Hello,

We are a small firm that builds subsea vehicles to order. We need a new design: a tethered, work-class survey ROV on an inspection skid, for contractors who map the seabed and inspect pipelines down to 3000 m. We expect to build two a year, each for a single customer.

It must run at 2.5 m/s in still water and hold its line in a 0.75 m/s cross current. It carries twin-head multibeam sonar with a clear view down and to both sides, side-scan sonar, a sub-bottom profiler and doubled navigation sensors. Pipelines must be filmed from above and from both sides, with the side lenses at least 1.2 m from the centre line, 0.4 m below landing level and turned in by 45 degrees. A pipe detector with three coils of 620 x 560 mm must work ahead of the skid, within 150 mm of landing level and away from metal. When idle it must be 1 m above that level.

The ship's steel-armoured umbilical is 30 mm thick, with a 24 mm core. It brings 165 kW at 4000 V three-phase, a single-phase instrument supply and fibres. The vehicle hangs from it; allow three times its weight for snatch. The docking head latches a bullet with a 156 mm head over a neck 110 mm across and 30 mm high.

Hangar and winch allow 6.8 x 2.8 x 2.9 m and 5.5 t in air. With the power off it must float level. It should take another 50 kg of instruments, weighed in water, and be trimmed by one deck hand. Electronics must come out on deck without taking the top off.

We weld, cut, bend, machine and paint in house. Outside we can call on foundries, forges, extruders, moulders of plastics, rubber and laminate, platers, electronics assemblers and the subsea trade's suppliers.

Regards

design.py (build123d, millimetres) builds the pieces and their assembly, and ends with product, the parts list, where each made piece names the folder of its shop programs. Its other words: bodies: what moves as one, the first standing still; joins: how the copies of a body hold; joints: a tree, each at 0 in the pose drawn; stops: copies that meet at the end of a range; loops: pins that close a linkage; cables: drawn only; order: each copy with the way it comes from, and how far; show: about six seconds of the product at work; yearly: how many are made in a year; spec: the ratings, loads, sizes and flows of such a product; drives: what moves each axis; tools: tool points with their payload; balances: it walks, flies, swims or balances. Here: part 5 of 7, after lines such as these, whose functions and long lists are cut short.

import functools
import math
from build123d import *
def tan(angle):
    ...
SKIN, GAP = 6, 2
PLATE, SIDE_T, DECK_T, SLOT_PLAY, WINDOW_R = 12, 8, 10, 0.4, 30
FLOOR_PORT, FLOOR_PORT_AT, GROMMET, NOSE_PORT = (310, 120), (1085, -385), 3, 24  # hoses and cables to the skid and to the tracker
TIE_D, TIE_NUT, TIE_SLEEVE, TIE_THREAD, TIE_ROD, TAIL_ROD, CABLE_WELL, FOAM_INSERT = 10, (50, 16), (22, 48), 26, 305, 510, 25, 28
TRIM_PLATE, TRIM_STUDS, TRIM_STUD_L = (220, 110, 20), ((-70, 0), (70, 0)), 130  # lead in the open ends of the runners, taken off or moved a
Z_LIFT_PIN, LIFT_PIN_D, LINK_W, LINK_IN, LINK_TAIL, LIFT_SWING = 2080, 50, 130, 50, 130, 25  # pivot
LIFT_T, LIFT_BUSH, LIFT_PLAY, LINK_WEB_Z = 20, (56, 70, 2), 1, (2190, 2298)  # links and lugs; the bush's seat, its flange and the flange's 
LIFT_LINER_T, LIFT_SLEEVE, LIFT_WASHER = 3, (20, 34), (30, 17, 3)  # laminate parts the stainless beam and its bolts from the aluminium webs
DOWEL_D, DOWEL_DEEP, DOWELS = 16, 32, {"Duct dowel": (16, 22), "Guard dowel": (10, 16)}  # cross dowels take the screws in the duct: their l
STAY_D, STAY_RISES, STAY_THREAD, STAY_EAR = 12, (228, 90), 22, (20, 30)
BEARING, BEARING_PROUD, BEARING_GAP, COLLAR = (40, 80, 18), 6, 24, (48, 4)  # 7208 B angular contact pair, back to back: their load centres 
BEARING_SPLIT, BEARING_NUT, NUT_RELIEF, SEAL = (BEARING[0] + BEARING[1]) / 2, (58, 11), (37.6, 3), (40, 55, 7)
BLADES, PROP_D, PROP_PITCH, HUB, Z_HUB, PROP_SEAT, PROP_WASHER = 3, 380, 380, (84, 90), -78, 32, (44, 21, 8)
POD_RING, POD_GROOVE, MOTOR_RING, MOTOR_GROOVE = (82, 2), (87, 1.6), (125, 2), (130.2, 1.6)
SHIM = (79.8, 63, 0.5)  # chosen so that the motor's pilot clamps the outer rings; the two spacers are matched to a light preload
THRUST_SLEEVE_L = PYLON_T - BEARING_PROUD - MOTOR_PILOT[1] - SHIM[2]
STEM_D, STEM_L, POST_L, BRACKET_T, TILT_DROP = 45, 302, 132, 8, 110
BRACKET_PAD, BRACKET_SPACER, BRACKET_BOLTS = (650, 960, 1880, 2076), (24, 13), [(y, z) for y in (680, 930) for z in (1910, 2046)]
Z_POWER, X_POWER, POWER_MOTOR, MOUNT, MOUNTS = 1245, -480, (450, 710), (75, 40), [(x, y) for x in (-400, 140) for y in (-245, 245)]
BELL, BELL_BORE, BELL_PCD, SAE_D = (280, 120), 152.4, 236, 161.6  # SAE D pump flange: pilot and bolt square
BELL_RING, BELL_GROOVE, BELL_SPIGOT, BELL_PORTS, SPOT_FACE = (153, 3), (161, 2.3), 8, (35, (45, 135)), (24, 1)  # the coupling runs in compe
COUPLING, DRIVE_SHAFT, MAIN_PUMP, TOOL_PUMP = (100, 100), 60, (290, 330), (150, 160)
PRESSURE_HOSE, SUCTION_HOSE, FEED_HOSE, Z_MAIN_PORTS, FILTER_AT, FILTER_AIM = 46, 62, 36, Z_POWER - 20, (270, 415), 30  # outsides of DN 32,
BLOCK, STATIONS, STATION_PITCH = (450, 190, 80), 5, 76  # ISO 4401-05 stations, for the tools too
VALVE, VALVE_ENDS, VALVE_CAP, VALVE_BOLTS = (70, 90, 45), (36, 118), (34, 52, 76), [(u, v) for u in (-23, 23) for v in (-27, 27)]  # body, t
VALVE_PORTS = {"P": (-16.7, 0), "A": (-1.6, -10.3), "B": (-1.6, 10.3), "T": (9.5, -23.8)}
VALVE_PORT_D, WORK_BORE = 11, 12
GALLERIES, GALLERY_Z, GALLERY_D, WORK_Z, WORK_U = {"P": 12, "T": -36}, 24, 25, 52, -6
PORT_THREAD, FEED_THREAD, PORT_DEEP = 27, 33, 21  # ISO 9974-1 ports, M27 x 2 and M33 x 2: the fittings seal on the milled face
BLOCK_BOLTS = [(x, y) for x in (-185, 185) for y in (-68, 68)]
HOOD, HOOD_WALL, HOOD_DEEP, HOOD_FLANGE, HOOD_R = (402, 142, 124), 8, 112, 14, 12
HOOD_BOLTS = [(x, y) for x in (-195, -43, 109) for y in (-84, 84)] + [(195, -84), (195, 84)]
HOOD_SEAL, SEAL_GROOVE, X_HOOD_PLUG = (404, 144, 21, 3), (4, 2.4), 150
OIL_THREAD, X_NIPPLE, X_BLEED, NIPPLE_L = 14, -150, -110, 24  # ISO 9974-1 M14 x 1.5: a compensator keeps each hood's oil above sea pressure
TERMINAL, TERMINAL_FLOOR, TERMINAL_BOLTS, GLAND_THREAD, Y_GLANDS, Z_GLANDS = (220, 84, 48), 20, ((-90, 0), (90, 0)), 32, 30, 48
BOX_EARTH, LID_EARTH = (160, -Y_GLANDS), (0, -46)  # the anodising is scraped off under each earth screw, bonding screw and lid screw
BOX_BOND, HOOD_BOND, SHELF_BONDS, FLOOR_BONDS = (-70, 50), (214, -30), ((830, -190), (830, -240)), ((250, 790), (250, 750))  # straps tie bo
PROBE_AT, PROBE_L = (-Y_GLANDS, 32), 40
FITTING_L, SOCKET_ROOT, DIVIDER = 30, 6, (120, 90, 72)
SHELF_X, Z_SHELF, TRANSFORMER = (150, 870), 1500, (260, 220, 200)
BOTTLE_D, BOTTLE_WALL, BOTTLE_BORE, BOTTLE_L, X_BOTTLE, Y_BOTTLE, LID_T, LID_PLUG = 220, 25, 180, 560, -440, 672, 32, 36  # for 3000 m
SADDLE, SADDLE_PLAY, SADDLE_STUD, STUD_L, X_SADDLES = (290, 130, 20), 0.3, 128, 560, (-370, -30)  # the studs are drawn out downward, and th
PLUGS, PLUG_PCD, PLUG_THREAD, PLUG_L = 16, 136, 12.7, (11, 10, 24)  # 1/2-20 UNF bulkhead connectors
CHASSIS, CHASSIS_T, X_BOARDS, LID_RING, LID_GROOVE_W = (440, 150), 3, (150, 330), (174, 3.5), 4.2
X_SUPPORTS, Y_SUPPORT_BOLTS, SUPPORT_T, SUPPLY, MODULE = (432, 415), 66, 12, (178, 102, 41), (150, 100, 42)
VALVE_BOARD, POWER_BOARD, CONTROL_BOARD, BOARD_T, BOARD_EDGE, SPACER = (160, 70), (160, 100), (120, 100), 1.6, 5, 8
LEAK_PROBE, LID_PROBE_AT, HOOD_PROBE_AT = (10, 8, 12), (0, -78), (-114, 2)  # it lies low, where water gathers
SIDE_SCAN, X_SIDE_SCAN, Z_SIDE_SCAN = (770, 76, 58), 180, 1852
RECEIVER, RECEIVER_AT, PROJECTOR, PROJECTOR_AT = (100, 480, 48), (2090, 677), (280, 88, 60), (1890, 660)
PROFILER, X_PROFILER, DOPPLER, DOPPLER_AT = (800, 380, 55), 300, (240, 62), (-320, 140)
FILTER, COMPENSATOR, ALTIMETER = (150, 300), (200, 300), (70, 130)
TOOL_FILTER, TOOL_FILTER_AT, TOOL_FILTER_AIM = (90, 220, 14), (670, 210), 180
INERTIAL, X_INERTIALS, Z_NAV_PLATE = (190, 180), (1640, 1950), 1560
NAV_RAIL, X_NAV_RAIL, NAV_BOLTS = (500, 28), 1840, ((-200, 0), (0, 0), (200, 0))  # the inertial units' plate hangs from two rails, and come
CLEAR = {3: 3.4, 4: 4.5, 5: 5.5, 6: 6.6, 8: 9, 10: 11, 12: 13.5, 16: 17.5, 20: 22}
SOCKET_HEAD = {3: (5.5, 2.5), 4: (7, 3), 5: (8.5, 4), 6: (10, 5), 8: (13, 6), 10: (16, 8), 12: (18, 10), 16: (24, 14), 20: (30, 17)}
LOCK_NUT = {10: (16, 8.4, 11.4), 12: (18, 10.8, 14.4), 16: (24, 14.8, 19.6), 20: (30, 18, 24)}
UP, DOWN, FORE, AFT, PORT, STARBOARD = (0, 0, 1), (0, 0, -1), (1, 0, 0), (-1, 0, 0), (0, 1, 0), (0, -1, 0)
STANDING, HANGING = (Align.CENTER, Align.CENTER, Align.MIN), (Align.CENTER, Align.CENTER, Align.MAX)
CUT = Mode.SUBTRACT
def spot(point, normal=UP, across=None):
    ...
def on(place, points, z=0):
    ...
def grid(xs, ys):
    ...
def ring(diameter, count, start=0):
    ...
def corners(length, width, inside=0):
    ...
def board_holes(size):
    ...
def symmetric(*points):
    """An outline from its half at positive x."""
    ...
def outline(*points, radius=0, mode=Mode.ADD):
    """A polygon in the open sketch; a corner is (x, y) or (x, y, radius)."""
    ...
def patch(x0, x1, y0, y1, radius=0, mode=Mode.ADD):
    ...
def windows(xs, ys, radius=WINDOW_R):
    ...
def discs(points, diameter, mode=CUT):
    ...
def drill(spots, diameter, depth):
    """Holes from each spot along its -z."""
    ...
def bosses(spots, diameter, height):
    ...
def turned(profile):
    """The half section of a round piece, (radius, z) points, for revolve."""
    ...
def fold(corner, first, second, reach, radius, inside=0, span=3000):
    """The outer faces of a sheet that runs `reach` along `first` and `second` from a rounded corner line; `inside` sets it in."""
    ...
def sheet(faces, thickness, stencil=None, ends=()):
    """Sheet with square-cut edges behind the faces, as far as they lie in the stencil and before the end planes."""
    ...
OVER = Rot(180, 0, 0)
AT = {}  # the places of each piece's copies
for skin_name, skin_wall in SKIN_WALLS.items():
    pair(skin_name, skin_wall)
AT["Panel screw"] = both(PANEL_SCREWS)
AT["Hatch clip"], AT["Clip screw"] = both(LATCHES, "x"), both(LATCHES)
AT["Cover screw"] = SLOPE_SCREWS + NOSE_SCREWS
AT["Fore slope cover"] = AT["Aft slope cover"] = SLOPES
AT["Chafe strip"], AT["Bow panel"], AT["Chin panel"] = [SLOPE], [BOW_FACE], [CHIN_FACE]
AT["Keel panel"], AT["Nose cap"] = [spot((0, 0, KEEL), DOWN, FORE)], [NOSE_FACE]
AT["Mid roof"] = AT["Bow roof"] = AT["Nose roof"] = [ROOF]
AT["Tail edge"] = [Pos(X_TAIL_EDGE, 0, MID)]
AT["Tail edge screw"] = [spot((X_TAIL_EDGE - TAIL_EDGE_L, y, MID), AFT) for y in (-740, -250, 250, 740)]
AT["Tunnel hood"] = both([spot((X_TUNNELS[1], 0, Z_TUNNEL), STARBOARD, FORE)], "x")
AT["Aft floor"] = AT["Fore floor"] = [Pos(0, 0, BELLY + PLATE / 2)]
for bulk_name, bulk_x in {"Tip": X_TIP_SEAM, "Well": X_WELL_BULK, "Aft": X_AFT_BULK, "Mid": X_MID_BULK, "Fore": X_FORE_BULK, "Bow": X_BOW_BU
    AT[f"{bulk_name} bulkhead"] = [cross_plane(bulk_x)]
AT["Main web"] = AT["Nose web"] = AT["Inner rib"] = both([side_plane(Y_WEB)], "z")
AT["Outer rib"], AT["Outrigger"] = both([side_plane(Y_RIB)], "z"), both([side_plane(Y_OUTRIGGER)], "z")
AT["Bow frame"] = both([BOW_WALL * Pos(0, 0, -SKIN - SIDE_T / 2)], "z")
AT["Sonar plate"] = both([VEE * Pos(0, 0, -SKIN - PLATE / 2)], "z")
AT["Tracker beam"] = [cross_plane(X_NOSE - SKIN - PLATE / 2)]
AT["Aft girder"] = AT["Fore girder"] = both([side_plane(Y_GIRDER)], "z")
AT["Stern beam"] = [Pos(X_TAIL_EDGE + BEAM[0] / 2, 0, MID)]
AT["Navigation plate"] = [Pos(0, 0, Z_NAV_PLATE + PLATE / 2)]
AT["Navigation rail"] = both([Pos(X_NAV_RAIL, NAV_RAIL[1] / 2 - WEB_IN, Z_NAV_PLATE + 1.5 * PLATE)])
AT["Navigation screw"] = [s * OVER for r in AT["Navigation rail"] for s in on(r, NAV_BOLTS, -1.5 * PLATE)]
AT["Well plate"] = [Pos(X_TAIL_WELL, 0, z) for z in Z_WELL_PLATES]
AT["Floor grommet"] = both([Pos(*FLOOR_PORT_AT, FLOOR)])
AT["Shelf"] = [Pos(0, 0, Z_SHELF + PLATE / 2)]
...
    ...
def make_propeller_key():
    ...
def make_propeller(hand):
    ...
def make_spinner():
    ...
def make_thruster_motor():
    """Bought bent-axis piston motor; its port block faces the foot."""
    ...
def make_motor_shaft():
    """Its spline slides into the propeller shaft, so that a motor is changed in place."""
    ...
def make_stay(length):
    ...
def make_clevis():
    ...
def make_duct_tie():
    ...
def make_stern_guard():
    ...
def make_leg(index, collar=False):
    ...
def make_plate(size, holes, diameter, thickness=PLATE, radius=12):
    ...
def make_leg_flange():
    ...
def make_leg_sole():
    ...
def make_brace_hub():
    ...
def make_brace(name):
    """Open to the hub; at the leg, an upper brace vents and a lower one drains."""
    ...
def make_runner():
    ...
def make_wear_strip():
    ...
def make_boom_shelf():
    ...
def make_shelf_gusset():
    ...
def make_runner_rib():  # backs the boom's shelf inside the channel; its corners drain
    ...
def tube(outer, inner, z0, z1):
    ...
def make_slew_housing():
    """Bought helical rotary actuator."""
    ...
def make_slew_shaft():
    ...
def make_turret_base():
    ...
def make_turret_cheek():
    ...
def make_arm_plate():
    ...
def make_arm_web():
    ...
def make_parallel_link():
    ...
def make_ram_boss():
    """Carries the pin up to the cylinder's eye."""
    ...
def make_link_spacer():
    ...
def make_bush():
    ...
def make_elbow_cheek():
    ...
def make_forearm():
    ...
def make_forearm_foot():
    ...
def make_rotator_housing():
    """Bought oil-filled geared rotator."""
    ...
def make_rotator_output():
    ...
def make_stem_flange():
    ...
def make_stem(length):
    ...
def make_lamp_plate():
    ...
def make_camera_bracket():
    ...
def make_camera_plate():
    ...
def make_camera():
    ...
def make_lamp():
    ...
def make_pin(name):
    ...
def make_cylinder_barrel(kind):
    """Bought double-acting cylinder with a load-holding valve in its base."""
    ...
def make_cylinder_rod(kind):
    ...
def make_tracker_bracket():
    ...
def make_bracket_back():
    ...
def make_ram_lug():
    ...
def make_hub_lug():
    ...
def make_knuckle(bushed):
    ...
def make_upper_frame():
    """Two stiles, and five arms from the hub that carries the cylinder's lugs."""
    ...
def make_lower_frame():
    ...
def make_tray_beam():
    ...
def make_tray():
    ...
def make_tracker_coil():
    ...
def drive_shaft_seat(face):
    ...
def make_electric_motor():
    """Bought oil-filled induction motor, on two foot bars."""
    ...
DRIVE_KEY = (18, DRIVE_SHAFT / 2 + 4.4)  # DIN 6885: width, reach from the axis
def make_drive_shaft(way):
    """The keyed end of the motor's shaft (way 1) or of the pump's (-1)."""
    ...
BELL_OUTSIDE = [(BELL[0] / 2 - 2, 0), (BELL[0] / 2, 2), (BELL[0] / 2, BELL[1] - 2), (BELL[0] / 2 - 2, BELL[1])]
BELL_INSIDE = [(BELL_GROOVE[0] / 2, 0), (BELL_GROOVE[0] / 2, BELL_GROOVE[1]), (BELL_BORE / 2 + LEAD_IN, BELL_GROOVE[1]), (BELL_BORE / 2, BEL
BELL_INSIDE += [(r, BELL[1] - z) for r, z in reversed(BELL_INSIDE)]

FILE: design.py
def make_bell_housing():
    top = Pos(0, 0, BELL[1])
    with BuildPart() as part:
        revolve(turned(BELL_OUTSIDE + BELL_INSIDE[::-1]))
        drill(on(top, ring(BELL_PCD, 4)), CLEAR[16], BELL[1])
        drill(on(top, ring(BELL_PCD, 4)), 26, 40)
        drill(on(top, corners(SAE_D, SAE_D)), 20, 38)
        drill([s * Pos(0, 0, SPOT_FACE[1]) for s in BELL_SEATS], *SPOT_FACE)
        drill(BELL_SEATS, OIL_THREAD, 15)
        drill(BELL_SEATS, 9, BELL[0] / 2 - DRIVE_SHAFT)
    return part.part


COUPLING_OUTSIDE = [(COUPLING[0] / 2 - 2, 0), (COUPLING[0] / 2, 2), (COUPLING[0] / 2, COUPLING[1] - 2), (COUPLING[0] / 2 - 2, COUPLING[1])]
COUPLING_INSIDE = [(DRIVE_SHAFT / 2 + 1, 0), (DRIVE_SHAFT / 2, 1), (DRIVE_SHAFT / 2, COUPLING[1] - 1), (DRIVE_SHAFT / 2 + 1, COUPLING[1])]


def make_coupling():
    with BuildPart() as part:
        revolve(turned(COUPLING_OUTSIDE + COUPLING_INSIDE[::-1]))
        keyway(*DRIVE_KEY, 0, COUPLING[1])
        drill([COUPLING_SCREW * Pos(0, 0, COUPLING[0] / 2)], 10, COUPLING[0] / 2)
    return part.part


PUMP_NECK = (186, 110)


def make_pump_set():
    """Bought variable piston pump, with the tool pump on its through drive."""
    with BuildPart() as part:
        with BuildSketch():
            RectangleRounded(SAE_D + 40, SAE_D + 40, 20)
            discs(corners(SAE_D, SAE_D), CLEAR[20])
        extrude(amount=22)
        Cylinder(BELL_BORE / 2 - 0.05, BELL_SPIGOT, align=HANGING)
        Cylinder(PUMP_NECK[0] / 2, PUMP_NECK[1], align=STANDING)
        with BuildSketch(Plane.XY.offset(PUMP_NECK[1])):
            RectangleRounded(MAIN_PUMP[0], MAIN_PUMP[0], 60)
            with Locations(*corners(MAIN_PUMP[0], MAIN_PUMP[0])):
                RectangleRounded(*(MAIN_PUMP[0] - SAE_D + 34,) * 2, 16, mode=CUT)  # room for the driver
        extrude(amount=MAIN_PUMP[1] - PUMP_NECK[1])
        bosses([Pos(0, 0, MAIN_PUMP[1])], *TOOL_PUMP)
        drive_shaft_seat(OVER)
    return part.part


def make_rubber_mount():
    with BuildPart() as part:
        Cylinder(MOUNT[0] / 2, MOUNT[1], align=STANDING)
        Cylinder(6, PLATE, align=HANGING)
        drill([Pos(0, 0, MOUNT[1])], 12, 17)
    return part.part


# ---------------------------------------------------------------- valve packs and termination
def block_threads():
    drill(on(Pos(0, 0, BLOCK[2]), HOOD_BOLTS), 6, 13)
    drill([s * OVER for s in on(Location(), BLOCK_BOLTS)], 10, 16)


WORK_BORE_L = BLOCK[1] / 2 - VALVE_PORTS["B"][1] + 2


def make_manifold():
    """Pressure and tank galleries run its length; each station has two work ports."""
    with BuildPart() as part:
        Box(*BLOCK, align=STANDING)
        drill(FEED_PORTS, GALLERY_D, BLOCK[0])
        drill(FEED_PORTS + BLIND_PORTS, FEED_THREAD, PORT_DEEP)
        drill(WORK_PORTS, PORT_THREAD, PORT_DEEP)
        drill(WORK_PORTS, WORK_BORE, WORK_BORE_L)
        for x in STATION_XS:
            station = Pos(x, 0, BLOCK[2])
            drill(on(station, [VALVE_PORTS["P"], VALVE_PORTS["T"]]), VALVE_PORT_D, BLOCK[2] - GALLERY_Z)
            with Locations(*on(Pos(x, 0, GALLERY_Z), [VALVE_PORTS["P"], VALVE_PORTS["T"]])):
                Cone(0, VALVE_PORT_D / 2, VALVE_PORT_D / 2 * tan(31), align=HANGING, mode=CUT)  # the drill's point
            drill(on(station, [VALVE_PORTS["A"], VALVE_PORTS["B"]]), VALVE_PORT_D, BLOCK[2] - WORK_Z + 8)
            drill(on(station, VALVE_BOLTS), 6, 13)
        block_threads()
    return part.part


TERMINAL_ROOM = (HOOD[0] - 2 * HOOD_WALL, 110)


def make_termination_box():
    with BuildPart() as part:
        Box(*BLOCK, align=STANDING)
        with BuildSketch(Plane.XY.offset(TERMINAL_FLOOR)):
            RectangleRounded(*TERMINAL_ROOM, HOOD_R)
        extrude(amount=BLOCK[2], mode=CUT)
        drill(GLANDS, GLAND_THREAD, (BLOCK[0] - TERMINAL_ROOM[0]) / 2 + 2)
        drill(on(Pos(0, 0, TERMINAL_FLOOR), [*TERMINAL_BOLTS, BOX_EARTH]) + [BOX_BOND_SEAT], 6, 12)
        drill([PROBE_PORT], OIL_THREAD, (BLOCK[0] - TERMINAL_ROOM[0]) / 2 + 2)
        block_threads()
    return part.part


def make_hood():
    """Oil-filled cover over the valves' coils and their driver board."""
    with BuildPart() as part:
        Box(*BLOCK[:2], HOOD_FLANGE, align=STANDING)
        with BuildSketch():
            RectangleRounded(*HOOD[:2], HOOD_R + HOOD_WALL)
        extrude(amount=HOOD[2])
        with BuildSketch():
            RectangleRounded(HOOD[0] - 2 * HOOD_WALL, HOOD[1] - 2 * HOOD_WALL, HOOD_R)
        extrude(amount=HOOD_DEEP, mode=CUT)
        with BuildSketch():
            RectangleRounded(HOOD_SEAL[0] + SEAL_GROOVE[0], HOOD_SEAL[1] + SEAL_GROOVE[0], HOOD_SEAL[2] + SEAL_GROOVE[0] / 2)
            RectangleRounded(HOOD_SEAL[0] - SEAL_GROOVE[0], HOOD_SEAL[1] - SEAL_GROOVE[0], HOOD_SEAL[2] - SEAL_GROOVE[0] / 2, mode=CUT)
        extrude(amount=SEAL_GROOVE[1], mode=CUT)
        drill(on(Pos(0, 0, HOOD_FLANGE), HOOD_BOLTS), CLEAR[6], HOOD_FLANGE)
        drill([Pos(*HOOD_BOND, HOOD_FLANGE)], 6, HOOD_FLANGE)
        drill([s * OVER for s in on(Pos(0, 0, HOOD_DEEP), board_holes(VALVE_BOARD))], 3, 7.5)
        drill([Pos(X_HOOD_PLUG, 0, HOOD[2])], PLUG_THREAD, HOOD[2] - HOOD_DEEP)
        drill([Pos(x, 0, HOOD[2]) for x in (X_NIPPLE, X_BLEED)], OIL_THREAD, HOOD[2] - HOOD_DEEP)
    return part.part


def make_hood_seal():
    with BuildPart() as part:
        with BuildSketch(mode=Mode.PRIVATE) as run:
            RectangleRounded(*HOOD_SEAL[:3])
        path = run.wire()
        with BuildSketch(Plane(path @ 0, z_dir=path % 0)):
            Circle(HOOD_SEAL[3] / 2)
        sweep(path=path)
    return part.part


def make_proportional_valve():
    """Bought two-stage servo valve: a torque motor on top pilots the spool, which has no solenoids at its ends."""
    with BuildPart() as part:
        Box(*VALVE, align=STANDING)
        bosses([spot((0, -VALVE_ENDS[1] / 2, VALVE[2] / 2), PORT)], *VALVE_ENDS)
        with BuildSketch():
            RectangleRounded(*VALVE_CAP[:2], 8)
        extrude(amount=VALVE_CAP[2])
        drill(on(Pos(0, 0, VALVE[2]), VALVE_BOLTS), CLEAR[6], VALVE[2])
        drill([s * OVER for s in on(Location(), VALVE_PORTS.values())], VALVE_PORT_D, 12)
    return part.part


def make_fitting(thread, shank, flats, collar, spigot, bore):
    """A bought threaded fitting: shank below z = 0, hexagon and spigot (diameter, length) above."""
    with BuildPart() as part:
        with BuildSketch():
            RegularPolygon(flats / 2, 6, major_radius=False)
        extrude(amount=collar)
        Cylinder(thread / 2, shank, align=HANGING)
        bosses([Pos(0, 0, collar)], *spigot)
        if bore:
            Cylinder(bore / 2, 200, mode=CUT)
    return part.part


def make_module(size, holes, thread, seat):
    """A bought box with a screw through each of its holes; the heads bear at z = seat."""
    with BuildPart() as part:
        with BuildSketch():
            RectangleRounded(*size[:2], min(size) / 8)
        extrude(amount=size[2])
        chamfer(part.edges().group_by(Axis.Z)[-1], min(size) / 12)
        screw_seats(holes, thread, seat, size[2])
    return part.part


def screw_seats(holes, thread, seat, top):
    drill(on(Pos(0, 0, seat), holes), CLEAR[thread], seat)
    if top > seat:
        drill(on(Pos(0, 0, top), holes), SOCKET_HEAD[thread][0] + 5, top - seat)


def make_can(size, holes, thread, seat):
    """A bought round housing on a flange."""
    reach = [max(size[0] / 2 - 4, *(abs(h[k]) + 1.5 * thread for h in holes)) for k in (0, 1)]
    with BuildPart() as part:
        with BuildSketch():
            RectangleRounded(2 * reach[0], 2 * reach[1], min(reach) - 1)
        extrude(amount=seat)
        revolve(turned([(0, 0), (size[0] / 2 - 4, 0), (size[0] / 2 - 4, size[1] * 0.8), (size[0] / 2, size[1] * 0.8), (size[0] / 2, size[1] - 4), (size[0] / 2 - 4, size[1]), (0, size[1])]))
        screw_seats(holes, thread, seat, size[1])
    return part.part


def make_transformer():
    with BuildPart() as part:
        Box(TRANSFORMER[0] + 70, TRANSFORMER[1], 12, align=STANDING)
        with BuildSketch():
            RectangleRounded(*TRANSFORMER[:2], 30)
        extrude(amount=TRANSFORMER[2])
        screw_seats(TRANSFORMER_BOLTS, 10, 12, 12)
    return part.part


# ---------------------------------------------------------------- pressure bottles
BOTTLE_INSIDE = [(BOTTLE_BORE / 2 + 1.5, 0), (BOTTLE_BORE / 2, 4), (BOTTLE_BORE / 2, LID_PLUG + 2), (BOTTLE_D / 2 - BOTTLE_WALL, LID_PLUG + 7)]  # H8 seal bore
BOTTLE_INSIDE += [(r, BOTTLE_L - z) for r, z in reversed(BOTTLE_INSIDE)]


def make_bottle():
    with BuildPart() as part:
        revolve(turned([(BOTTLE_D / 2, 0), (BOTTLE_D / 2, BOTTLE_L), *BOTTLE_INSIDE[::-1]]))
        drill(on(Pos(0, 0, BOTTLE_L), LID_BOLTS) + on(OVER, LID_BOLTS), 8, 21)
    return part.part


PLUG_R = BOTTLE_BORE / 2 - 0.04
LID_OUTSIDE = [(PLUG_R - 1, -LID_PLUG), (PLUG_R, 1 - LID_PLUG)]
for groove_z in sorted(LID_GROOVES):
    LID_OUTSIDE += [(PLUG_R, groove_z - LID_GROOVE_W / 2), (LID_RING[0] / 2 + 0.2, groove_z - LID_GROOVE_W / 2), (LID_RING[0] / 2 + 0.2, groove_z + LID_GROOVE_W / 2), (PLUG_R, groove_z + LID_GROOVE_W / 2)]
LID_OUTSIDE += [(PLUG_R, 0), (BOTTLE_D / 2, 0), (BOTTLE_D / 2, LID_T - 2), (BOTTLE_D / 2 - 2, LID_T)]


def make_lid(connectors):
    top = Pos(0, 0, LID_T)
    with BuildPart() as part:
        revolve(turned([(0, -LID_PLUG), *LID_OUTSIDE, (0, LID_T)]))
        drill(on(top, LID_BOLTS), CLEAR[8], LID_T)
        if connectors:
            drill(on(top, PLUG_SPOTS), PLUG_THREAD, 22)
            drill(on(top, PLUG_SPOTS), 11.5, LID_T + LID_PLUG)
            tap(AT["Connector lid"][0], AT["Chassis screw"][:2], 5, 15)
            tap(AT["Connector lid"][0], AT["Earth screw"][:1], 6, 12)
            drill([top], 6, 12)
    return part.part


def make_reservoir():
    """Bought spring-loaded rolling-diaphragm compensator, waisted for its saddles."""
    r = BOTTLE_D / 2
    waists = [(r + step, x - X_BOTTLE + way * (SADDLE[2] / 2 + SADDLE_PLAY)) for x in X_SADDLES for step, way in ((6, -1), (0, -1), (0, 1), (6, 1))]
    with BuildPart() as part:
        revolve(turned([(0, -LID_T), (r - 20, -LID_T), (r + 6, -6), *waists, (r + 6, BOTTLE_L + 6), (r - 20, BOTTLE_L + LID_T), (0, BOTTLE_L + LID_T)]))
    return part.part


def make_saddle():
    with BuildPart() as part:
        with BuildSketch():
            patch(-SADDLE[0] / 2, SADDLE[0] / 2, 1, SADDLE[1])
            Circle(BOTTLE_D / 2, mode=CUT)
        extrude(amount=SADDLE[2] / 2, both=True)
        drill([spot((x, SADDLE[1], 0), PORT) for x in (-SADDLE_STUD, SADDLE_STUD)], CLEAR[10], SADDLE[1])
    return part.part


def make_saddle_strap():
    return make_plate((SADDLE[2] + 6, SADDLE[0]), grid((0,), (-SADDLE_STUD, SADDLE_STUD)), 10, radius=6)


def make_chassis():
    with BuildSketch() as face:
        outline(*((y, x, *r) for x, y, *r in symmetric((40, -5), (40, 30), (CHASSIS[1] / 2, 60, 5), (CHASSIS[1] / 2, CHASSIS[0], 5))))
    with BuildPart() as part:
        sheet(fold((0, 0, 0), FORE, DOWN, (CHASSIS[0] + 5, 36), 2.5 * CHASSIS_T), CHASSIS_T, stencil(face.sketch))
        drill(CHASSIS_BOLTS, CLEAR[5], CHASSIS_T)
        drill([s * b for s in SUPPORTS for b in SUPPORT_BOLTS], CLEAR[4], CHASSIS_T)
        for x, size in zip(X_BOARDS, (POWER_BOARD, CONTROL_BOARD)):
            drill(on(Pos(x, 0), board_holes(size)), 3, CHASSIS_T)
            drill(on(Pos(x, 0), MODULE_BOLTS), CLEAR[4], CHASSIS_T)
    return part.part

def make_chassis_support():
    """Two of these carry the chassis's free end in the bottle's bore; the supply's fan drives air through them."""
    radius = BOTTLE_D / 2 - BOTTLE_WALL - 0.5
    with BuildPart() as part:
        with BuildSketch():
            Circle(radius)
            patch(-radius, radius, CHASSIS_T / 2, radius + 1, mode=Mode.INTERSECT)
            windows([(-45, 45)], [(14, 56)], 12)
        extrude(amount=SUPPORT_T / 2, both=True)
        drill([b * Pos(0, 0, -CHASSIS_T) for b in SUPPORT_BOLTS], 4, 12)
    return part.part


def make_board(size):
    with BuildPart() as part:
        with BuildSketch():
            Rectangle(*size)
            discs(board_holes(size), 3.2)
        extrude(amount=BOARD_T)
    return part.part


def make_bottle_module(size):
    """The case of a bought power supply, multiplexer or switch; it stands on two rails."""
    with BuildPart() as part:
        with Locations((0, 0, 5)):
            Box(*size, align=STANDING)
        with Locations(*MODULE_BOLTS):
            Box(12, size[1] - 30, 5, align=STANDING)
        drill([s * OVER for s in on(Location(), MODULE_BOLTS)], 4, 12)
    return part.part


# ---------------------------------------------------------------- bought sensors
def make_leak_probe():
    with BuildPart() as part:
        Box(*LEAK_PROBE, align=STANDING)
        chamfer(part.edges().group_by(Axis.Z)[-1], 1)
    return part.part


def make_side_scan_array():
    length, high, proud = SIDE_SCAN
    with BuildPart() as part:
        with BuildSketch(Plane.YZ):
            outline(*symmetric((high / 2 - 8, 0), (high / 2 - 8, proud - 8, 22)))
        extrude(amount=length / 2 - 60, both=True)
        with Locations(*grid((45 - length / 2, length / 2 - 45), (0,))):
            add(make_module((90, high, proud), [(0, 0)], 8, proud))
        for way in (-1, 1):  # its tail is pointed
            split(bisect_by=Plane((-length / 2, -way * 5, 0), z_dir=(1, way, 0)))
        screw_seats(*SENSORS["Side-scan array"][1:], proud)
    return part.part


def make_doppler_log():
    with BuildPart() as part:
        Cylinder(DOPPLER[0] / 2, DOPPLER[1], align=STANDING)
        chamfer(part.edges().group_by(Axis.Z)[-1], 10)
        drill(on(Pos(0, 0, DOPPLER[1]), ring(110, 4, 45)), 66, 3)
        screw_seats(*SENSORS["Doppler log"][1:], DOPPLER[1])
    return part.part


def make_cover_fitting(diameter, height, foot=72):
    """A bought head that sits on a cover, tapped from behind."""
    with BuildPart() as part:
        Cylinder(foot / 2, 14, align=STANDING)
        Cylinder(diameter / 2, height, align=STANDING)
        fillet(part.edges().group_by(Axis.Z)[-1], min(diameter / 5, height - 16))
        drill([s * OVER for s in on(Location(), FITTING_BOLTS)], 6, 12)
    return part.part


def with_sockets(name, body):
    with BuildPart() as part:
        add(body)
        for point, way, d in SOCKETS[name]:
            root = SOCKET_ROOT if d < FEED_HOSE else d
            bosses([spot(point, way) * Pos(0, 0, -root)], d + 6, socket_length(d) + root)
    return part.part


# ---------------------------------------------------------------- standard parts
def hex_socket(z, flats, depth):
    with BuildSketch(Plane.XY.offset(z)) as socket:
        RegularPolygon(flats / 2, 6, major_radius=False)
    extrude(socket.sketch, amount=-depth, mode=CUT)


def make_socket_screw(d, length):
    """ISO 4762."""
    head, key = SOCKET_HEAD[d]
    with BuildPart() as part:
        Cylinder(head / 2, d, align=STANDING)
        Cylinder(d / 2, length, align=HANGING)
        hex_socket(d, key, d / 2)
    return part.part


def make_countersunk_screw(d, length):
    """ISO 10642."""
    with BuildPart() as part:
        revolve(turned([(0, 0), (1.12 * d, 0), (d / 2, -0.62 * d), (d / 2, -length), (0, -length)]))
        hex_socket(0, {6: 4, 8: 5, 10: 6, 12: 8}[d], 0.4 * d)
    return part.part


def make_set_screw(d, length):
    """ISO 4026."""
    with BuildPart() as part:
        Cylinder(d / 2, length, align=HANGING)
        chamfer(part.edges().sort_by(Axis.Z)[0], 0.06 * d)
        hex_socket(0, d / 2, 0.6 * d)
    return part.part


def make_nut(d, flats, hexagon, high=0):
    """ISO 4035, or with a collar as high as `high` ISO 7040."""
    with BuildPart() as part:
        with BuildSketch():
            RegularPolygon(flats / 2, 6, major_radius=False)
        extrude(amount=hexagon)
        Cylinder(flats / 2 - 0.5, max(high, hexagon), align=STANDING)
        Cylinder(d / 2, 2 * max(high, hexagon), mode=CUT)
    return part.part


def make_lock_nut(d):
    return make_nut(d, *LOCK_NUT[d])


def make_rod(d, length):
    with BuildPart() as part:
        Cylinder(d / 2, length, align=HANGING)
    return part.part


def make_ring(outer, inner, high):
    return tube(outer, inner, 0, high)


def make_o_ring(bore, cord):
    with BuildPart() as part:
        Torus((bore + cord) / 2, cord / 2)
    return part.part


# Thread and length. But for the earth, bonding and lid screws, which take conductive grease, every screw that has no lock nut goes in with locking compound, which also parts stainless from aluminium; the tray's plastic screws have tight threads in the acetal instead
SOCKET_SCREWS = {
    "Well plate screw": (6, 25), "Shelf screw": (6, 25), "Navigation screw": (8, 25), "Lift bolt": (16, 60), "Trim bolt": (12, 120), "Bullet screw": (16, 40), "Pod screw": (8, 55), "Motor screw": (12, 40),
    "Spinner screw": (8, 30), "Duct screw": (8, 100), "Stern foot screw": (12, 40), "Foot screw": (12, 35), "Clevis bolt": (12, 40), "Guard screw": (8, 50),
    "Leg bolt": (16, 35), "Slew bolt": (10, 30), "Turret screw": (10, 30), "Stem screw": (6, 16), "Rotator screw": (6, 20),
    "Camera plate screw": (6, 20), "Camera screw": (6, 20), "Lamp screw": (8, 20), "Bracket bolt": (12, 30), "Tray screw": (8, 30), "Coil screw": (6, 40),
    "Bell screw": (16, 100), "Pump bolt": (20, 55), "Motor bolt": (12, 35), "Block screw": (10, 25), "Valve screw": (6, 55), "Hood screw": (6, 25),
    "Terminal screw": (6, 20), "Transformer screw": (10, 25), "Filter screw": (10, 25), "Divider screw": (8, 70), "Lid screw": (8, 50), "Chassis screw": (5, 12),
    "Module screw": (4, 12), "Support screw": (4, 12), "Earth screw": (6, 10), "Bonding screw": (6, 10), "Board screw": (3, 14), "Array screw": (8, 35), "Sensor screw": (8, 25), "Fitting screw": (6, 16), "Anode screw": (8, 25),
}
COUNTERSUNK_SCREWS = {
    "Panel screw": (8, 16), "Clip screw": (6, 16), "Cover screw": (6, 16), "Deck screw": (6, 20), "Roof screw": (8, 25), "Keeper screw": (12, 25), "Sole screw": (10, 20),
    "Tail edge screw": (6, 70), "Strip screw": (8, 55), "Foam screw": (10, 35),
    "Aft tunnel post screw": (10, 40), "Fore tunnel post screw": (10, 55), "Tail post screw": (10, 160), "Well post screw": (10, 130),
}


def placed(name, piece):
    return [place * piece for place in AT[name]]


if __name__ == "__main__":
    assembly = Compound(children=[
        *placed("Aft floor", make_aft_floor()),  # Aft floor
        *placed("Fore floor", make_fore_floor()),  # Fore floor
        *placed("Tip bulkhead", make_tip_bulkhead()),  # Tip bulkhead
        *placed("Well bulkhead", make_well_bulkhead()),  # Well bulkhead
        *placed("Aft bulkhead", make_aft_bulkhead()),  # Aft bulkhead
        *placed("Mid bulkhead", make_mid_bulkhead()),  # Mid bulkhead
        *placed("Fore bulkhead", make_fore_bulkhead()),  # Fore bulkhead
        *placed("Bow bulkhead", make_bow_bulkhead()),  # Bow bulkhead
        *placed("Nose bulkhead", make_nose_bulkhead()),  # Nose bulkhead
        *placed("Main web", make_main_web()),  # Main web
        *placed("Nose web", make_nose_web()),  # Nose web
        *placed("Inner rib", make_rib(outer=False)),  # Inner rib
        *placed("Outer rib", make_rib(outer=True)),  # Outer rib
        *placed("Outrigger", make_outrigger()),  # Outrigger
        *placed("Tracker beam", make_tracker_beam()),  # Tracker beam
        *placed("Aft girder", make_girder(fore=False)),  # Aft girder
        *placed("Fore girder", make_girder(fore=True)),  # Fore girder
        *placed("Leg pad", make_leg_pad()),  # Leg pad
        *placed("Floor grommet", make_grommet(FLOOR_PORT, WINDOW_R, PLATE)),  # Floor grommet
        *placed("Nose grommet", make_grommet(None, NOSE_PORT / 2, PLATE + SKIN)),  # Nose grommet
        *placed("Stern beam", make_stern_beam()),  # Stern beam
        *placed("Sonar plate", make_sonar_plate()),  # Sonar plate
        *placed("Navigation plate", make_navigation_plate()),  # Navigation plate
        *placed("Navigation rail", make_plate(NAV_RAIL, NAV_BOLTS, 8, radius=3)),  # Navigation rail
        *placed("Well plate", make_well_plate()),  # Well plate
        *placed("Shelf", make_shelf()),  # Shelf
        *placed("Bow frame", make_bow_frame()),  # Bow frame
        *placed("Tail frame starboard", make_tail_frame()),  # Tail frame starboard
        *placed("Tail frame port", make_tail_frame(port=True)),  # Tail frame port
        *placed("Mid frame starboard", make_mid_frame()),  # Mid frame starboard
        *placed("Mid frame port", make_mid_frame(port=True)),  # Mid frame port
        *placed("Wing frame starboard", make_wing_frame()),  # Wing frame starboard
        *placed("Wing frame port", make_wing_frame(port=True)),  # Wing frame port
        *placed("Nose frame starboard", make_nose_frame()),  # Nose frame starboard
        *placed("Nose frame port", make_nose_frame(port=True)),  # Nose frame port
        *placed("Aft deck", make_aft_deck()),  # Aft deck
        *placed("Mid deck", make_mid_deck()),  # Mid deck
        *placed("Nose deck", make_nose_deck()),  # Nose deck
        *placed("Mid foam starboard", make_foam("Mid foam")),  # Mid foam starboard
        *placed("Mid foam port", make_foam("Mid foam", port=True)),  # Mid foam port
        *placed("Bow foam starboard", make_foam("Bow foam")),  # Bow foam starboard
        *placed("Bow foam port", make_foam("Bow foam", port=True)),  # Bow foam port
        *placed("Nose foam starboard", make_foam("Nose foam")),  # Nose foam starboard
        *placed("Nose foam port", make_foam("Nose foam", port=True)),  # Nose foam port
        *placed("Bay foam starboard", make_foam("Bay foam")),  # Bay foam starboard
        *placed("Bay foam port", make_foam("Bay foam", port=True)),  # Bay foam port
        *placed("Tunnel foam starboard", make_foam("Tunnel foam")),  # Tunnel foam starboard
        *placed("Tunnel foam port", make_foam("Tunnel foam", port=True)),  # Tunnel foam port
        *placed("Inner tail foam", make_foam("Inner tail foam")),  # Inner tail foam
        *placed("Outer tail foam", make_foam("Outer tail foam")),  # Outer tail foam
        *placed("Well foam", make_foam("Well foam")),  # Well foam
        *placed("Aft spine foam", make_foam("Aft spine foam")),  # Aft spine foam
        *placed("Fore spine foam", make_foam("Fore spine foam")),  # Fore spine foam
        *placed("Cap foam", make_foam("Cap foam")),  # Cap foam
        *placed("Core foam", make_foam("Core foam")),  # Core foam
        *placed("Tip foam", make_foam("Tip foam")),  # Tip foam
        *placed("Door foam", make_foam("Door foam")),  # Door foam
        *placed("Trim weight", make_trim_weight()),  # Trim weight
        *placed("Tie nut", make_tie_nut()),  # Tie nut
        *placed("Lift cheek", make_lift_cheek()),  # Lift cheek
        *placed("Lift end", make_lift_end()),  # Lift end
        *placed("Lift liner", make_lift_end(LIFT_LINER_T)),  # Lift liner
        *placed("Lift sleeve", make_collared_sleeve(16.2, LIFT_SLEEVE[0], PLATE, LIFT_SLEEVE[1], LIFT_LINER_T)),  # Lift sleeve
        *placed("Lift washer", make_ring(*LIFT_WASHER)),  # Lift washer
        *placed("Lift lug", make_lift_lug()),  # Lift lug
        *placed("Lift link", make_lift_link()),  # Lift link
        *placed("Link web", make_link_web()),  # Link web
        *placed("Lift bush", make_collared_sleeve(LIFT_PIN_D + 0.2, LIFT_BUSH[0] + 0.08, LIFT_T, *LIFT_BUSH[1:])),  # Lift bush
        *placed("Lift pin", make_lift_pin()),  # Lift pin
        *placed("Lift keeper", make_lift_keeper()),  # Lift keeper
        *placed("Lift bullet", make_lift_bullet()),  # Lift bullet
        *placed("Armour cone", make_armour_cone()),  # Armour cone
        *placed("Tail tip starboard", make_tail_tip()),  # Tail tip starboard
        *placed("Tail tip port", make_tail_tip(port=True)),  # Tail tip port
        *placed("Tail panel starboard", make_tail_panel()),  # Tail panel starboard
        *placed("Tail panel port", make_tail_panel(port=True)),  # Tail panel port
        *placed("Bilge strip starboard", make_bilge_strip()),  # Bilge strip starboard
        *placed("Bilge strip port", make_bilge_strip(port=True)),  # Bilge strip port
        *placed("Tail door starboard", make_tail_door()),  # Tail door starboard
        *placed("Tail door port", make_tail_door(port=True)),  # Tail door port
        *placed("Mid panel starboard", make_mid_panel()),  # Mid panel starboard
        *placed("Mid panel port", make_mid_panel(port=True)),  # Mid panel port
        *placed("Mid door starboard", make_mid_door()),  # Mid door starboard
        *placed("Mid door port", make_mid_door(port=True)),  # Mid door port
        *placed("Bow door starboard", make_bow_door()),  # Bow door starboard
        *placed("Bow door port", make_bow_door(port=True)),  # Bow door port
        *placed("Cheek starboard", make_cheek()),  # Cheek starboard
        *placed("Cheek port", make_cheek(port=True)),  # Cheek port
        *placed("Chin corner starboard", make_chin_corner()),  # Chin corner starboard
        *placed("Chin corner port", make_chin_corner(port=True)),  # Chin corner port
        *placed("Wing skin starboard", make_wing_skin()),  # Wing skin starboard
        *placed("Wing skin port", make_wing_skin(port=True)),  # Wing skin port
        *placed("Nose band starboard", make_nose_band()),  # Nose band starboard
        *placed("Nose band port", make_nose_band(port=True)),  # Nose band port
        *placed("Sonar hatch starboard", make_sonar_hatch()),  # Sonar hatch starboard
        *placed("Sonar hatch port", make_sonar_hatch(port=True)),  # Sonar hatch port
        *placed("Vee panel starboard", make_vee_panel()),  # Vee panel starboard
        *placed("Vee panel port", make_vee_panel(port=True)),  # Vee panel port
        *placed("Tail strake starboard", make_tail_strake()),  # Tail strake starboard
        *placed("Tail strake port", make_tail_strake(port=True)),  # Tail strake port
        *placed("Mid strake starboard", make_mid_strake()),  # Mid strake starboard
        *placed("Mid strake port", make_mid_strake(port=True)),  # Mid strake port
        *placed("Wing strake starboard", make_wing_strake()),  # Wing strake starboard
        *placed("Wing strake port", make_wing_strake(port=True)),  # Wing strake port
        *placed("Nose strake starboard", make_nose_strake()),  # Nose strake starboard
        *placed("Nose strake port", make_nose_strake(port=True)),  # Nose strake port
        *placed("Hatch clip", make_hatch_clip()),  # Hatch clip
        *placed("Tunnel hood", make_tunnel_hood()),  # Tunnel hood
        *placed("Bow panel", make_bow_panel()),  # Bow panel
        *placed("Keel panel", make_keel_panel()),  # Keel panel
        *placed("Chin panel", make_chin_panel()),  # Chin panel
        *placed("Nose cap", make_nose_cap()),  # Nose cap
        *placed("Fore slope cover", make_fore_slope_cover()),  # Fore slope cover
        *placed("Aft slope cover", make_aft_slope_cover()),  # Aft slope cover
        *placed("Chafe strip", make_chafe_strip()),  # Chafe strip
        *placed("Tail edge", make_tail_edge()),  # Tail edge
        *placed("Mid roof", make_mid_roof()),  # Mid roof
        *placed("Bow roof", make_bow_roof()),  # Bow roof
        *placed("Nose roof", make_nose_roof()),  # Nose roof
        *placed("Aft liner", make_liner("Aft liner")),  # Aft liner
        *placed("Ported aft liner", make_liner("Ported aft liner")),  # Ported aft liner
        *placed("Fore liner", make_liner("Fore liner")),  # Fore liner
        *placed("Ported fore liner", make_liner("Ported fore liner")),  # Ported fore liner
        *placed("Upper tail liner", make_liner("Upper tail liner")),  # Upper tail liner
        *placed("Lower tail liner", make_liner("Lower tail liner")),  # Lower tail liner
        *placed("Upper well liner", make_liner("Upper well liner")),  # Upper well liner
        *placed("Lower well liner", make_liner("Lower well liner")),  # Lower well liner
        *placed("Duct", make_duct()),  # Duct
        *placed("Duct dowel", make_dowel(*DOWELS["Duct dowel"])),  # Duct dowel
        *placed("Guard dowel", make_dowel(*DOWELS["Guard dowel"])),  # Guard dowel
        *placed("Pylon", make_pylon()),  # Pylon
        *placed("Aft tunnel post", make_post("Aft tunnel post")),  # Aft tunnel post
        *placed("Fore tunnel post", make_post("Fore tunnel post")),  # Fore tunnel post
        *placed("Tail post", make_post("Tail post")),  # Tail post
        *placed("Well post", make_post("Well post")),  # Well post
        *placed("Pod", make_pod()),  # Pod
        *placed("Propeller shaft", make_propeller_shaft()),  # Propeller shaft
        *placed("Spinner", make_spinner()),  # Spinner
        *placed("Right propeller", make_propeller(1)),  # Right propeller
        *placed("Left propeller", make_propeller(-1)),  # Left propeller
        *placed("Thruster motor", with_sockets("Thruster motor", make_thruster_motor())),  # Thruster motor
        *placed("Motor shaft", make_motor_shaft()),  # Motor shaft
        *placed("Propeller key", make_propeller_key()),  # Propeller key
        *placed("Bearing inner ring", make_ring(BEARING_SPLIT - 0.1, BEARING[0], BEARING[2])),  # Bearing inner ring
        *placed("Bearing outer ring", make_ring(BEARING[1], BEARING_SPLIT, BEARING[2])),  # Bearing outer ring
        *placed("Bearing spacer", make_bearing_spacer(BEARING_GAP)),  # Bearing spacer
        *placed("Inner spacer", make_inner_spacer()),  # Inner spacer
        *placed("Bearing nut", make_bearing_nut()),  # Bearing nut
        *placed("Thrust sleeve", make_bearing_spacer(THRUST_SLEEVE_L)),  # Thrust sleeve
        *placed("Shaft seal", make_ring(SEAL[1] + 0.3, SEAL[0], SEAL[2])),  # Shaft seal
        *placed("Pod O-ring", make_o_ring(*POD_RING)),  # Pod O-ring
        *placed("Motor O-ring", make_o_ring(*MOTOR_RING)),  # Motor O-ring
        *placed("Bearing shim", make_ring(*SHIM)),  # Bearing shim

        *placed("Propeller washer", make_ring(*PROP_WASHER)),  # Propeller washer
        *placed("Fitting washer", make_ring(*WIDE_WASHER)),  # Fitting washer
        *placed("Propeller nut", make_lock_nut(20)),  # Propeller nut
        *placed("Long stay", make_stay(STAY_LENGTHS[0])),  # Long stay
        *placed("Short stay", make_stay(STAY_LENGTHS[1])),  # Short stay
        *placed("Clevis", make_clevis()),  # Clevis
        *placed("Duct tie", make_duct_tie()),  # Duct tie
        *placed("Stern guard", make_stern_guard()),  # Stern guard
        *placed("Aft leg", make_leg(0)),  # Aft leg
        *placed("Fore leg", make_leg(1)),  # Fore leg
        *placed("Aft collar", make_leg(0, collar=True)),  # Aft collar
        *placed("Fore collar", make_leg(1, collar=True)),  # Fore collar
        *placed("Leg flange", make_leg_flange()),  # Leg flange
        *placed("Leg sole", make_leg_sole()),  # Leg sole
        *placed("Brace hub", make_brace_hub()),  # Brace hub
        *placed("Upper brace", make_brace("Upper brace")),  # Upper brace
        *placed("Lower brace", make_brace("Lower brace")),  # Lower brace
        *placed("Runner", make_runner()),  # Runner
        *placed("Wear strip", make_wear_strip()),  # Wear strip
        *placed("Boom shelf", make_boom_shelf()),  # Boom shelf
        *placed("Shelf gusset", make_shelf_gusset()),  # Shelf gusset
        *placed("Runner rib", make_runner_rib()),  # Runner rib
        *placed("Slew housing", with_sockets("Slew housing", make_slew_housing())),  # Slew housing
        *placed("Slew shaft", make_slew_shaft()),  # Slew shaft
        *placed("Turret base", make_turret_base()),  # Turret base
        *placed("Turret cheek", make_turret_cheek()),  # Turret cheek
        *placed("Arm plate", make_arm_plate()),  # Arm plate
        *placed("Arm web", make_arm_web()),  # Arm web
        *placed("Ram boss", make_ram_boss()),  # Ram boss
        *placed("Parallel link", make_parallel_link()),  # Parallel link
        *placed("Link spacer", make_link_spacer()),  # Link spacer
        *placed("Elbow cheek", make_elbow_cheek()),  # Elbow cheek
        *placed("Forearm", make_forearm()),  # Forearm
        *placed("Forearm foot", make_forearm_foot()),  # Forearm foot
        *placed("Rotator housing", with_sockets("Rotator housing", make_rotator_housing())),  # Rotator housing
        *placed("Rotator output", make_rotator_output()),  # Rotator output
        *placed("Stem flange", make_stem_flange()),  # Stem flange
        *placed("Stem", make_stem(STEM_L)),  # Stem
        *placed("Camera post", make_stem(POST_L)),  # Camera post
        *placed("Lamp plate", make_lamp_plate()),  # Lamp plate
        *placed("Camera bracket", make_camera_bracket()),  # Camera bracket
        *placed("Camera plate", make_camera_plate()),  # Camera plate
        *placed("Camera", with_sockets("Camera", make_camera())),  # Camera
        *placed("Lamp", with_sockets("Lamp", make_lamp())),  # Lamp
        *placed("Boom barrel", with_sockets("Boom barrel", make_cylinder_barrel("Boom"))),  # Boom barrel
        *placed("Boom rod", make_cylinder_rod("Boom")),  # Boom rod
        *placed("Tracker barrel", with_sockets("Tracker barrel", make_cylinder_barrel("Tracker"))),  # Tracker barrel
        *placed("Tracker rod", make_cylinder_rod("Tracker")),  # Tracker rod
        *placed("Boom bush", make_bush()),  # Boom bush
        *placed("Tracker bush", make_bush()),  # Tracker bush
        *placed("Long pin", make_pin("Long pin")),  # Long pin
        *placed("Long pin nut", make_lock_nut(16)),  # Long pin nut
        *placed("Medium pin", make_pin("Medium pin")),  # Medium pin
        *placed("Medium pin nut", make_lock_nut(16)),  # Medium pin nut
        *placed("Short pin", make_pin("Short pin")),  # Short pin
        *placed("Short pin nut", make_lock_nut(16)),  # Short pin nut
        *placed("Tray pin", make_pin("Tray pin")),  # Tray pin
        *placed("Tray pin nut", make_nut(16, 24, 16)),  # Tray pin nut
        *placed("Tracker bracket", make_tracker_bracket()),  # Tracker bracket
        *placed("Bracket back", make_bracket_back()),  # Bracket back
        *placed("Bracket spacer", make_ring(*BRACKET_SPACER, SKIN)),  # Bracket spacer
        *placed("Ram lug", make_ram_lug()),  # Ram lug
        *placed("Hub lug", make_hub_lug()),  # Hub lug
        *placed("Bracket knuckle", make_knuckle(bushed=False)),  # Bracket knuckle
        *placed("Frame knuckle", make_knuckle(bushed=True)),  # Frame knuckle
        *placed("Upper frame", make_upper_frame()),  # Upper frame
        *placed("Lower frame", make_lower_frame()),  # Lower frame
        *placed("Tray beam", make_tray_beam()),  # Tray beam
        *placed("Tray", make_tray()),  # Tray
        *placed("Tracker coil", with_sockets("Tracker coil", make_tracker_coil())),  # Tracker coil
        *placed("Electric motor", with_sockets("Electric motor", make_electric_motor())),  # Electric motor
        *placed("Electric motor shaft", make_drive_shaft(1)),  # Electric motor shaft
        *placed("Pump shaft", make_drive_shaft(-1)),  # Pump shaft
        *placed("Bell housing", make_bell_housing()),  # Bell housing
        *placed("Bell O-ring", make_o_ring(*BELL_RING)),  # Bell O-ring
        *placed("Coupling", make_coupling()),  # Coupling
        *placed("Pump set", with_sockets("Pump set", make_pump_set())),  # Pump set
        *placed("Rubber mount", make_rubber_mount()),  # Rubber mount
        *placed("Manifold", make_manifold()),  # Manifold
        *placed("Termination box", make_termination_box()),  # Termination box
        *placed("Hood", make_hood()),  # Hood
        *placed("Hood seal", make_hood_seal()),  # Hood seal
        *placed("Proportional valve", with_sockets("Proportional valve", make_proportional_valve())),  # Proportional valve
        *placed("Tool valve", with_sockets("Tool valve", make_proportional_valve())),  # Tool valve
        *placed("Hose adaptor", make_fitting(PORT_THREAD, 16, 32, 12, (28, FITTING_L - 12), 18)),  # Hose adaptor
        *placed("Port plug", make_fitting(PORT_THREAD, 16, 32, 8, (20, 1), 0)),  # Port plug
        *placed("Feed adaptor", make_fitting(FEED_THREAD, 18, 41, 12, (38, FITTING_L - 12), GALLERY_D)),  # Feed adaptor
        *placed("Gallery plug", make_fitting(FEED_THREAD, 16, 41, 8, (26, 1), 0)),  # Gallery plug
        *placed("Hose nipple", make_fitting(OIL_THREAD, 11, 19, 8, (16, NIPPLE_L - 8), 7)),  # Hose nipple
        *placed("Bleed plug", make_fitting(OIL_THREAD, 11, 19, 8, (12, 1), 0)),  # Bleed plug
        *placed("Cable gland", make_fitting(GLAND_THREAD, 14, 40, 12, (38, FITTING_L - 12), 25)),  # Cable gland
        *placed("Bulkhead connector", make_fitting(PLUG_THREAD, PLUG_L[0], 19, PLUG_L[1], (16, PLUG_L[2]), 0)),  # Bulkhead connector
        *placed("Fibre connector", make_fitting(PLUG_THREAD, PLUG_L[0], 19, PLUG_L[1], (18, PLUG_L[2]), 0)),  # Fibre connector
        *placed("Water probe", make_fitting(OIL_THREAD, 11, 19, 8, (14, PROBE_L - 8), 0)),  # Water probe
        *placed("Terminal block", make_module(TERMINAL, TERMINAL_BOLTS, 6, 10)),  # Terminal block
        *placed("Transformer", with_sockets("Transformer", make_transformer())),  # Transformer
        *placed("Pressure filter", with_sockets("Pressure filter", make_can(FILTER, FILTER_BOLTS, 10, 12))),  # Pressure filter
        *placed("Return filter", with_sockets("Return filter", make_can(FILTER, FILTER_BOLTS, 10, 12))),  # Return filter
        *placed("Tool filter", with_sockets("Tool filter", make_can(TOOL_FILTER, TOOL_FILTER_BOLTS, 10, TOOL_FILTER[2]))),  # Tool filter
        *placed("Flow divider", with_sockets("Flow divider", make_module(DIVIDER, DIVIDER_BOLTS, 8, 60))),  # Flow divider
        *placed("Bottle", make_bottle()),  # Bottle
        *placed("Reservoir", with_sockets("Reservoir", make_reservoir())),  # Reservoir
        *placed("Saddle", make_saddle()),  # Saddle
        *placed("Saddle strap", make_saddle_strap()),  # Saddle strap
        *placed("Connector lid", make_lid(connectors=True)),  # Connector lid
        *placed("Blank lid", make_lid(connectors=False)),  # Blank lid
        *placed("Lid O-ring", make_o_ring(*LID_RING)),  # Lid O-ring
        *placed("Chassis", make_chassis()),  # Chassis
        *placed("Chassis support", make_chassis_support()),  # Chassis support
        *placed("Valve board", make_board(VALVE_BOARD)),  # Valve board
        *placed("Power board", make_board(POWER_BOARD)),  # Power board
        *placed("Control board", make_board(CONTROL_BOARD)),  # Control board
        *placed("Power supply", with_sockets("Power supply", make_bottle_module(SUPPLY))),  # Power supply
        *placed("Fibre multiplexer", with_sockets("Fibre multiplexer", make_bottle_module(MODULE))),  # Fibre multiplexer
        *placed("Ethernet switch", with_sockets("Ethernet switch", make_bottle_module(MODULE))),  # Ethernet switch
        *placed("Board spacer", make_ring(6, 3.2, SPACER)),  # Board spacer
        *placed("Leak probe", make_leak_probe()),  # Leak probe
        *placed("Side-scan array", with_sockets("Side-scan array", make_side_scan_array())),  # Side-scan array
        *placed("Doppler log", with_sockets("Doppler log", make_doppler_log())),  # Doppler log
        *placed("Multibeam receiver", with_sockets("Multibeam receiver", make_module(RECEIVER, *SENSORS["Multibeam receiver"][1:]))),  # Multibeam receiver
        *placed("Multibeam projector", with_sockets("Multibeam projector", make_module(PROJECTOR, *SENSORS["Multibeam projector"][1:]))),  # Multibeam projector
        *placed("Sub-bottom profiler", with_sockets("Sub-bottom profiler", make_module(PROFILER, *SENSORS["Sub-bottom profiler"][1:]))),  # Sub-bottom profiler
        *placed("Inertial unit", with_sockets("Inertial unit", make_can(INERTIAL, *SENSORS["Inertial unit"][1:]))),  # Inertial unit
        *placed("Skid compensator", with_sockets("Skid compensator", make_can(COMPENSATOR, *SENSORS["Skid compensator"][1:]))),  # Skid compensator
        *placed("Altimeter", with_sockets("Altimeter", make_can(ALTIMETER, *SENSORS["Altimeter"][1:]))),  # Altimeter
        *placed("Depth sensor", with_sockets("Depth sensor", make_can(ALTIMETER, *SENSORS["Depth sensor"][1:]))),  # Depth sensor
        *placed("Transponder", with_sockets("Transponder", make_cover_fitting(70, 60, 200))),  # Transponder
        *placed("Beacon", with_sockets("Beacon", make_cover_fitting(44, 75))),  # Beacon
        *placed("Antenna", with_sockets("Antenna", make_cover_fitting(170, 26, 200))),  # Antenna
        *placed("Stern camera", with_sockets("Stern camera", make_cover_fitting(56, 60))),  # Stern camera
        *placed("Obstacle sonar", with_sockets("Obstacle sonar", make_cover_fitting(70, 70))),  # Obstacle sonar
        *placed("Anode", make_module(ANODE, ANODE_BOLTS, 8, 14)),  # Anode
        *placed("Tie rod", make_rod(TIE_D, TIE_ROD)),  # Tie rod
        *placed("Tail rod", make_rod(TIE_D, TAIL_ROD)),  # Tail rod
        *placed("Saddle stud", make_rod(10, STUD_L)),  # Saddle stud
        *placed("Coupling screw", make_set_screw(10, 16)),  # Coupling screw
        *placed("Saddle nut", make_lock_nut(10)),  # Saddle nut
        *placed("Clevis nut", make_lock_nut(12)),  # Clevis nut
        *placed("Stay nut", make_nut(STAY_D, 18, 6)),  # Stay nut
        *placed("Lift nut", make_lock_nut(16)),  # Lift nut
        *placed("Trim bolt", make_socket_screw(*SOCKET_SCREWS["Trim bolt"])),  # Trim bolt
        *placed("Trim plate", make_trim_plate()),  # Trim plate
        *placed("Trim stud", make_rod(10, TRIM_STUD_L)),  # Trim stud
        *placed("Trim nut", make_lock_nut(10)),  # Trim nut
        *placed("Foam screw", make_countersunk_screw(*COUNTERSUNK_SCREWS["Foam screw"])),  # Foam screw
        *placed("Tail edge screw", make_countersunk_screw(*COUNTERSUNK_SCREWS["Tail edge screw"])),  # Tail edge screw
        *placed("Well plate screw", make_socket_screw(*SOCKET_SCREWS["Well plate screw"])),  # Well plate screw
        *placed("Shelf screw", make_socket_screw(*SOCKET_SCREWS["Shelf screw"])),  # Shelf screw
        *placed("Navigation screw", make_socket_screw(*SOCKET_SCREWS["Navigation screw"])),  # Navigation screw
        *placed("Lift bolt", make_socket_screw(*SOCKET_SCREWS["Lift bolt"])),  # Lift bolt
        *placed("Bullet screw", make_socket_screw(*SOCKET_SCREWS["Bullet screw"])),  # Bullet screw
        *placed("Pod screw", make_socket_screw(*SOCKET_SCREWS["Pod screw"])),  # Pod screw
        *placed("Motor screw", make_socket_screw(*SOCKET_SCREWS["Motor screw"])),  # Motor screw
        *placed("Spinner screw", make_socket_screw(*SOCKET_SCREWS["Spinner screw"])),  # Spinner screw
        *placed("Duct screw", make_socket_screw(*SOCKET_SCREWS["Duct screw"])),  # Duct screw
        *placed("Stern foot screw", make_socket_screw(*SOCKET_SCREWS["Stern foot screw"])),  # Stern foot screw
        *placed("Foot screw", make_socket_screw(*SOCKET_SCREWS["Foot screw"])),  # Foot screw
        *placed("Aft tunnel post screw", make_countersunk_screw(*COUNTERSUNK_SCREWS["Aft tunnel post screw"])),  # Aft tunnel post screw
        *placed("Fore tunnel post screw", make_countersunk_screw(*COUNTERSUNK_SCREWS["Fore tunnel post screw"])),  # Fore tunnel post screw
        *placed("Tail post screw", make_countersunk_screw(*COUNTERSUNK_SCREWS["Tail post screw"])),  # Tail post screw
        *placed("Well post screw", make_countersunk_screw(*COUNTERSUNK_SCREWS["Well post screw"])),  # Well post screw
        *placed("Clevis bolt", make_socket_screw(*SOCKET_SCREWS["Clevis bolt"])),  # Clevis bolt
        *placed("Guard screw", make_socket_screw(*SOCKET_SCREWS["Guard screw"])),  # Guard screw
        *placed("Leg bolt", make_socket_screw(*SOCKET_SCREWS["Leg bolt"])),  # Leg bolt
        *placed("Strip screw", make_countersunk_screw(*COUNTERSUNK_SCREWS["Strip screw"])),  # Strip screw
        *placed("Slew bolt", make_socket_screw(*SOCKET_SCREWS["Slew bolt"])),  # Slew bolt
        *placed("Turret screw", make_socket_screw(*SOCKET_SCREWS["Turret screw"])),  # Turret screw
        *placed("Stem screw", make_socket_screw(*SOCKET_SCREWS["Stem screw"])),  # Stem screw
        *placed("Rotator screw", make_socket_screw(*SOCKET_SCREWS["Rotator screw"])),  # Rotator screw
        *placed("Camera plate screw", make_socket_screw(*SOCKET_SCREWS["Camera plate screw"])),  # Camera plate screw
        *placed("Camera screw", make_socket_screw(*SOCKET_SCREWS["Camera screw"])),  # Camera screw
        *placed("Lamp screw", make_socket_screw(*SOCKET_SCREWS["Lamp screw"])),  # Lamp screw
        *placed("Bracket bolt", make_socket_screw(*SOCKET_SCREWS["Bracket bolt"])),  # Bracket bolt
        *placed("Tray screw", make_socket_screw(*SOCKET_SCREWS["Tray screw"])),  # Tray screw
        *placed("Coil screw", make_socket_screw(*SOCKET_SCREWS["Coil screw"])),  # Coil screw
        *placed("Bell screw", make_socket_screw(*SOCKET_SCREWS["Bell screw"])),  # Bell screw
        *placed("Pump bolt", make_socket_screw(*SOCKET_SCREWS["Pump bolt"])),  # Pump bolt
        *placed("Motor bolt", make_socket_screw(*SOCKET_SCREWS["Motor bolt"])),  # Motor bolt
        *placed("Block screw", make_socket_screw(*SOCKET_SCREWS["Block screw"])),  # Block screw
        *placed("Valve screw", make_socket_screw(*SOCKET_SCREWS["Valve screw"])),  # Valve screw
        *placed("Hood screw", make_socket_screw(*SOCKET_SCREWS["Hood screw"])),  # Hood screw
        *placed("Terminal screw", make_socket_screw(*SOCKET_SCREWS["Terminal screw"])),  # Terminal screw
        *placed("Transformer screw", make_socket_screw(*SOCKET_SCREWS["Transformer screw"])),  # Transformer screw
        *placed("Filter screw", make_socket_screw(*SOCKET_SCREWS["Filter screw"])),  # Filter screw
        *placed("Divider screw", make_socket_screw(*SOCKET_SCREWS["Divider screw"])),  # Divider screw
        *placed("Lid screw", make_socket_screw(*SOCKET_SCREWS["Lid screw"])),  # Lid screw
        *placed("Chassis screw", make_socket_screw(*SOCKET_SCREWS["Chassis screw"])),  # Chassis screw
        *placed("Module screw", make_socket_screw(*SOCKET_SCREWS["Module screw"])),  # Module screw
        *placed("Support screw", make_socket_screw(*SOCKET_SCREWS["Support screw"])),  # Support screw
        *placed("Earth screw", make_socket_screw(*SOCKET_SCREWS["Earth screw"])),  # Earth screw
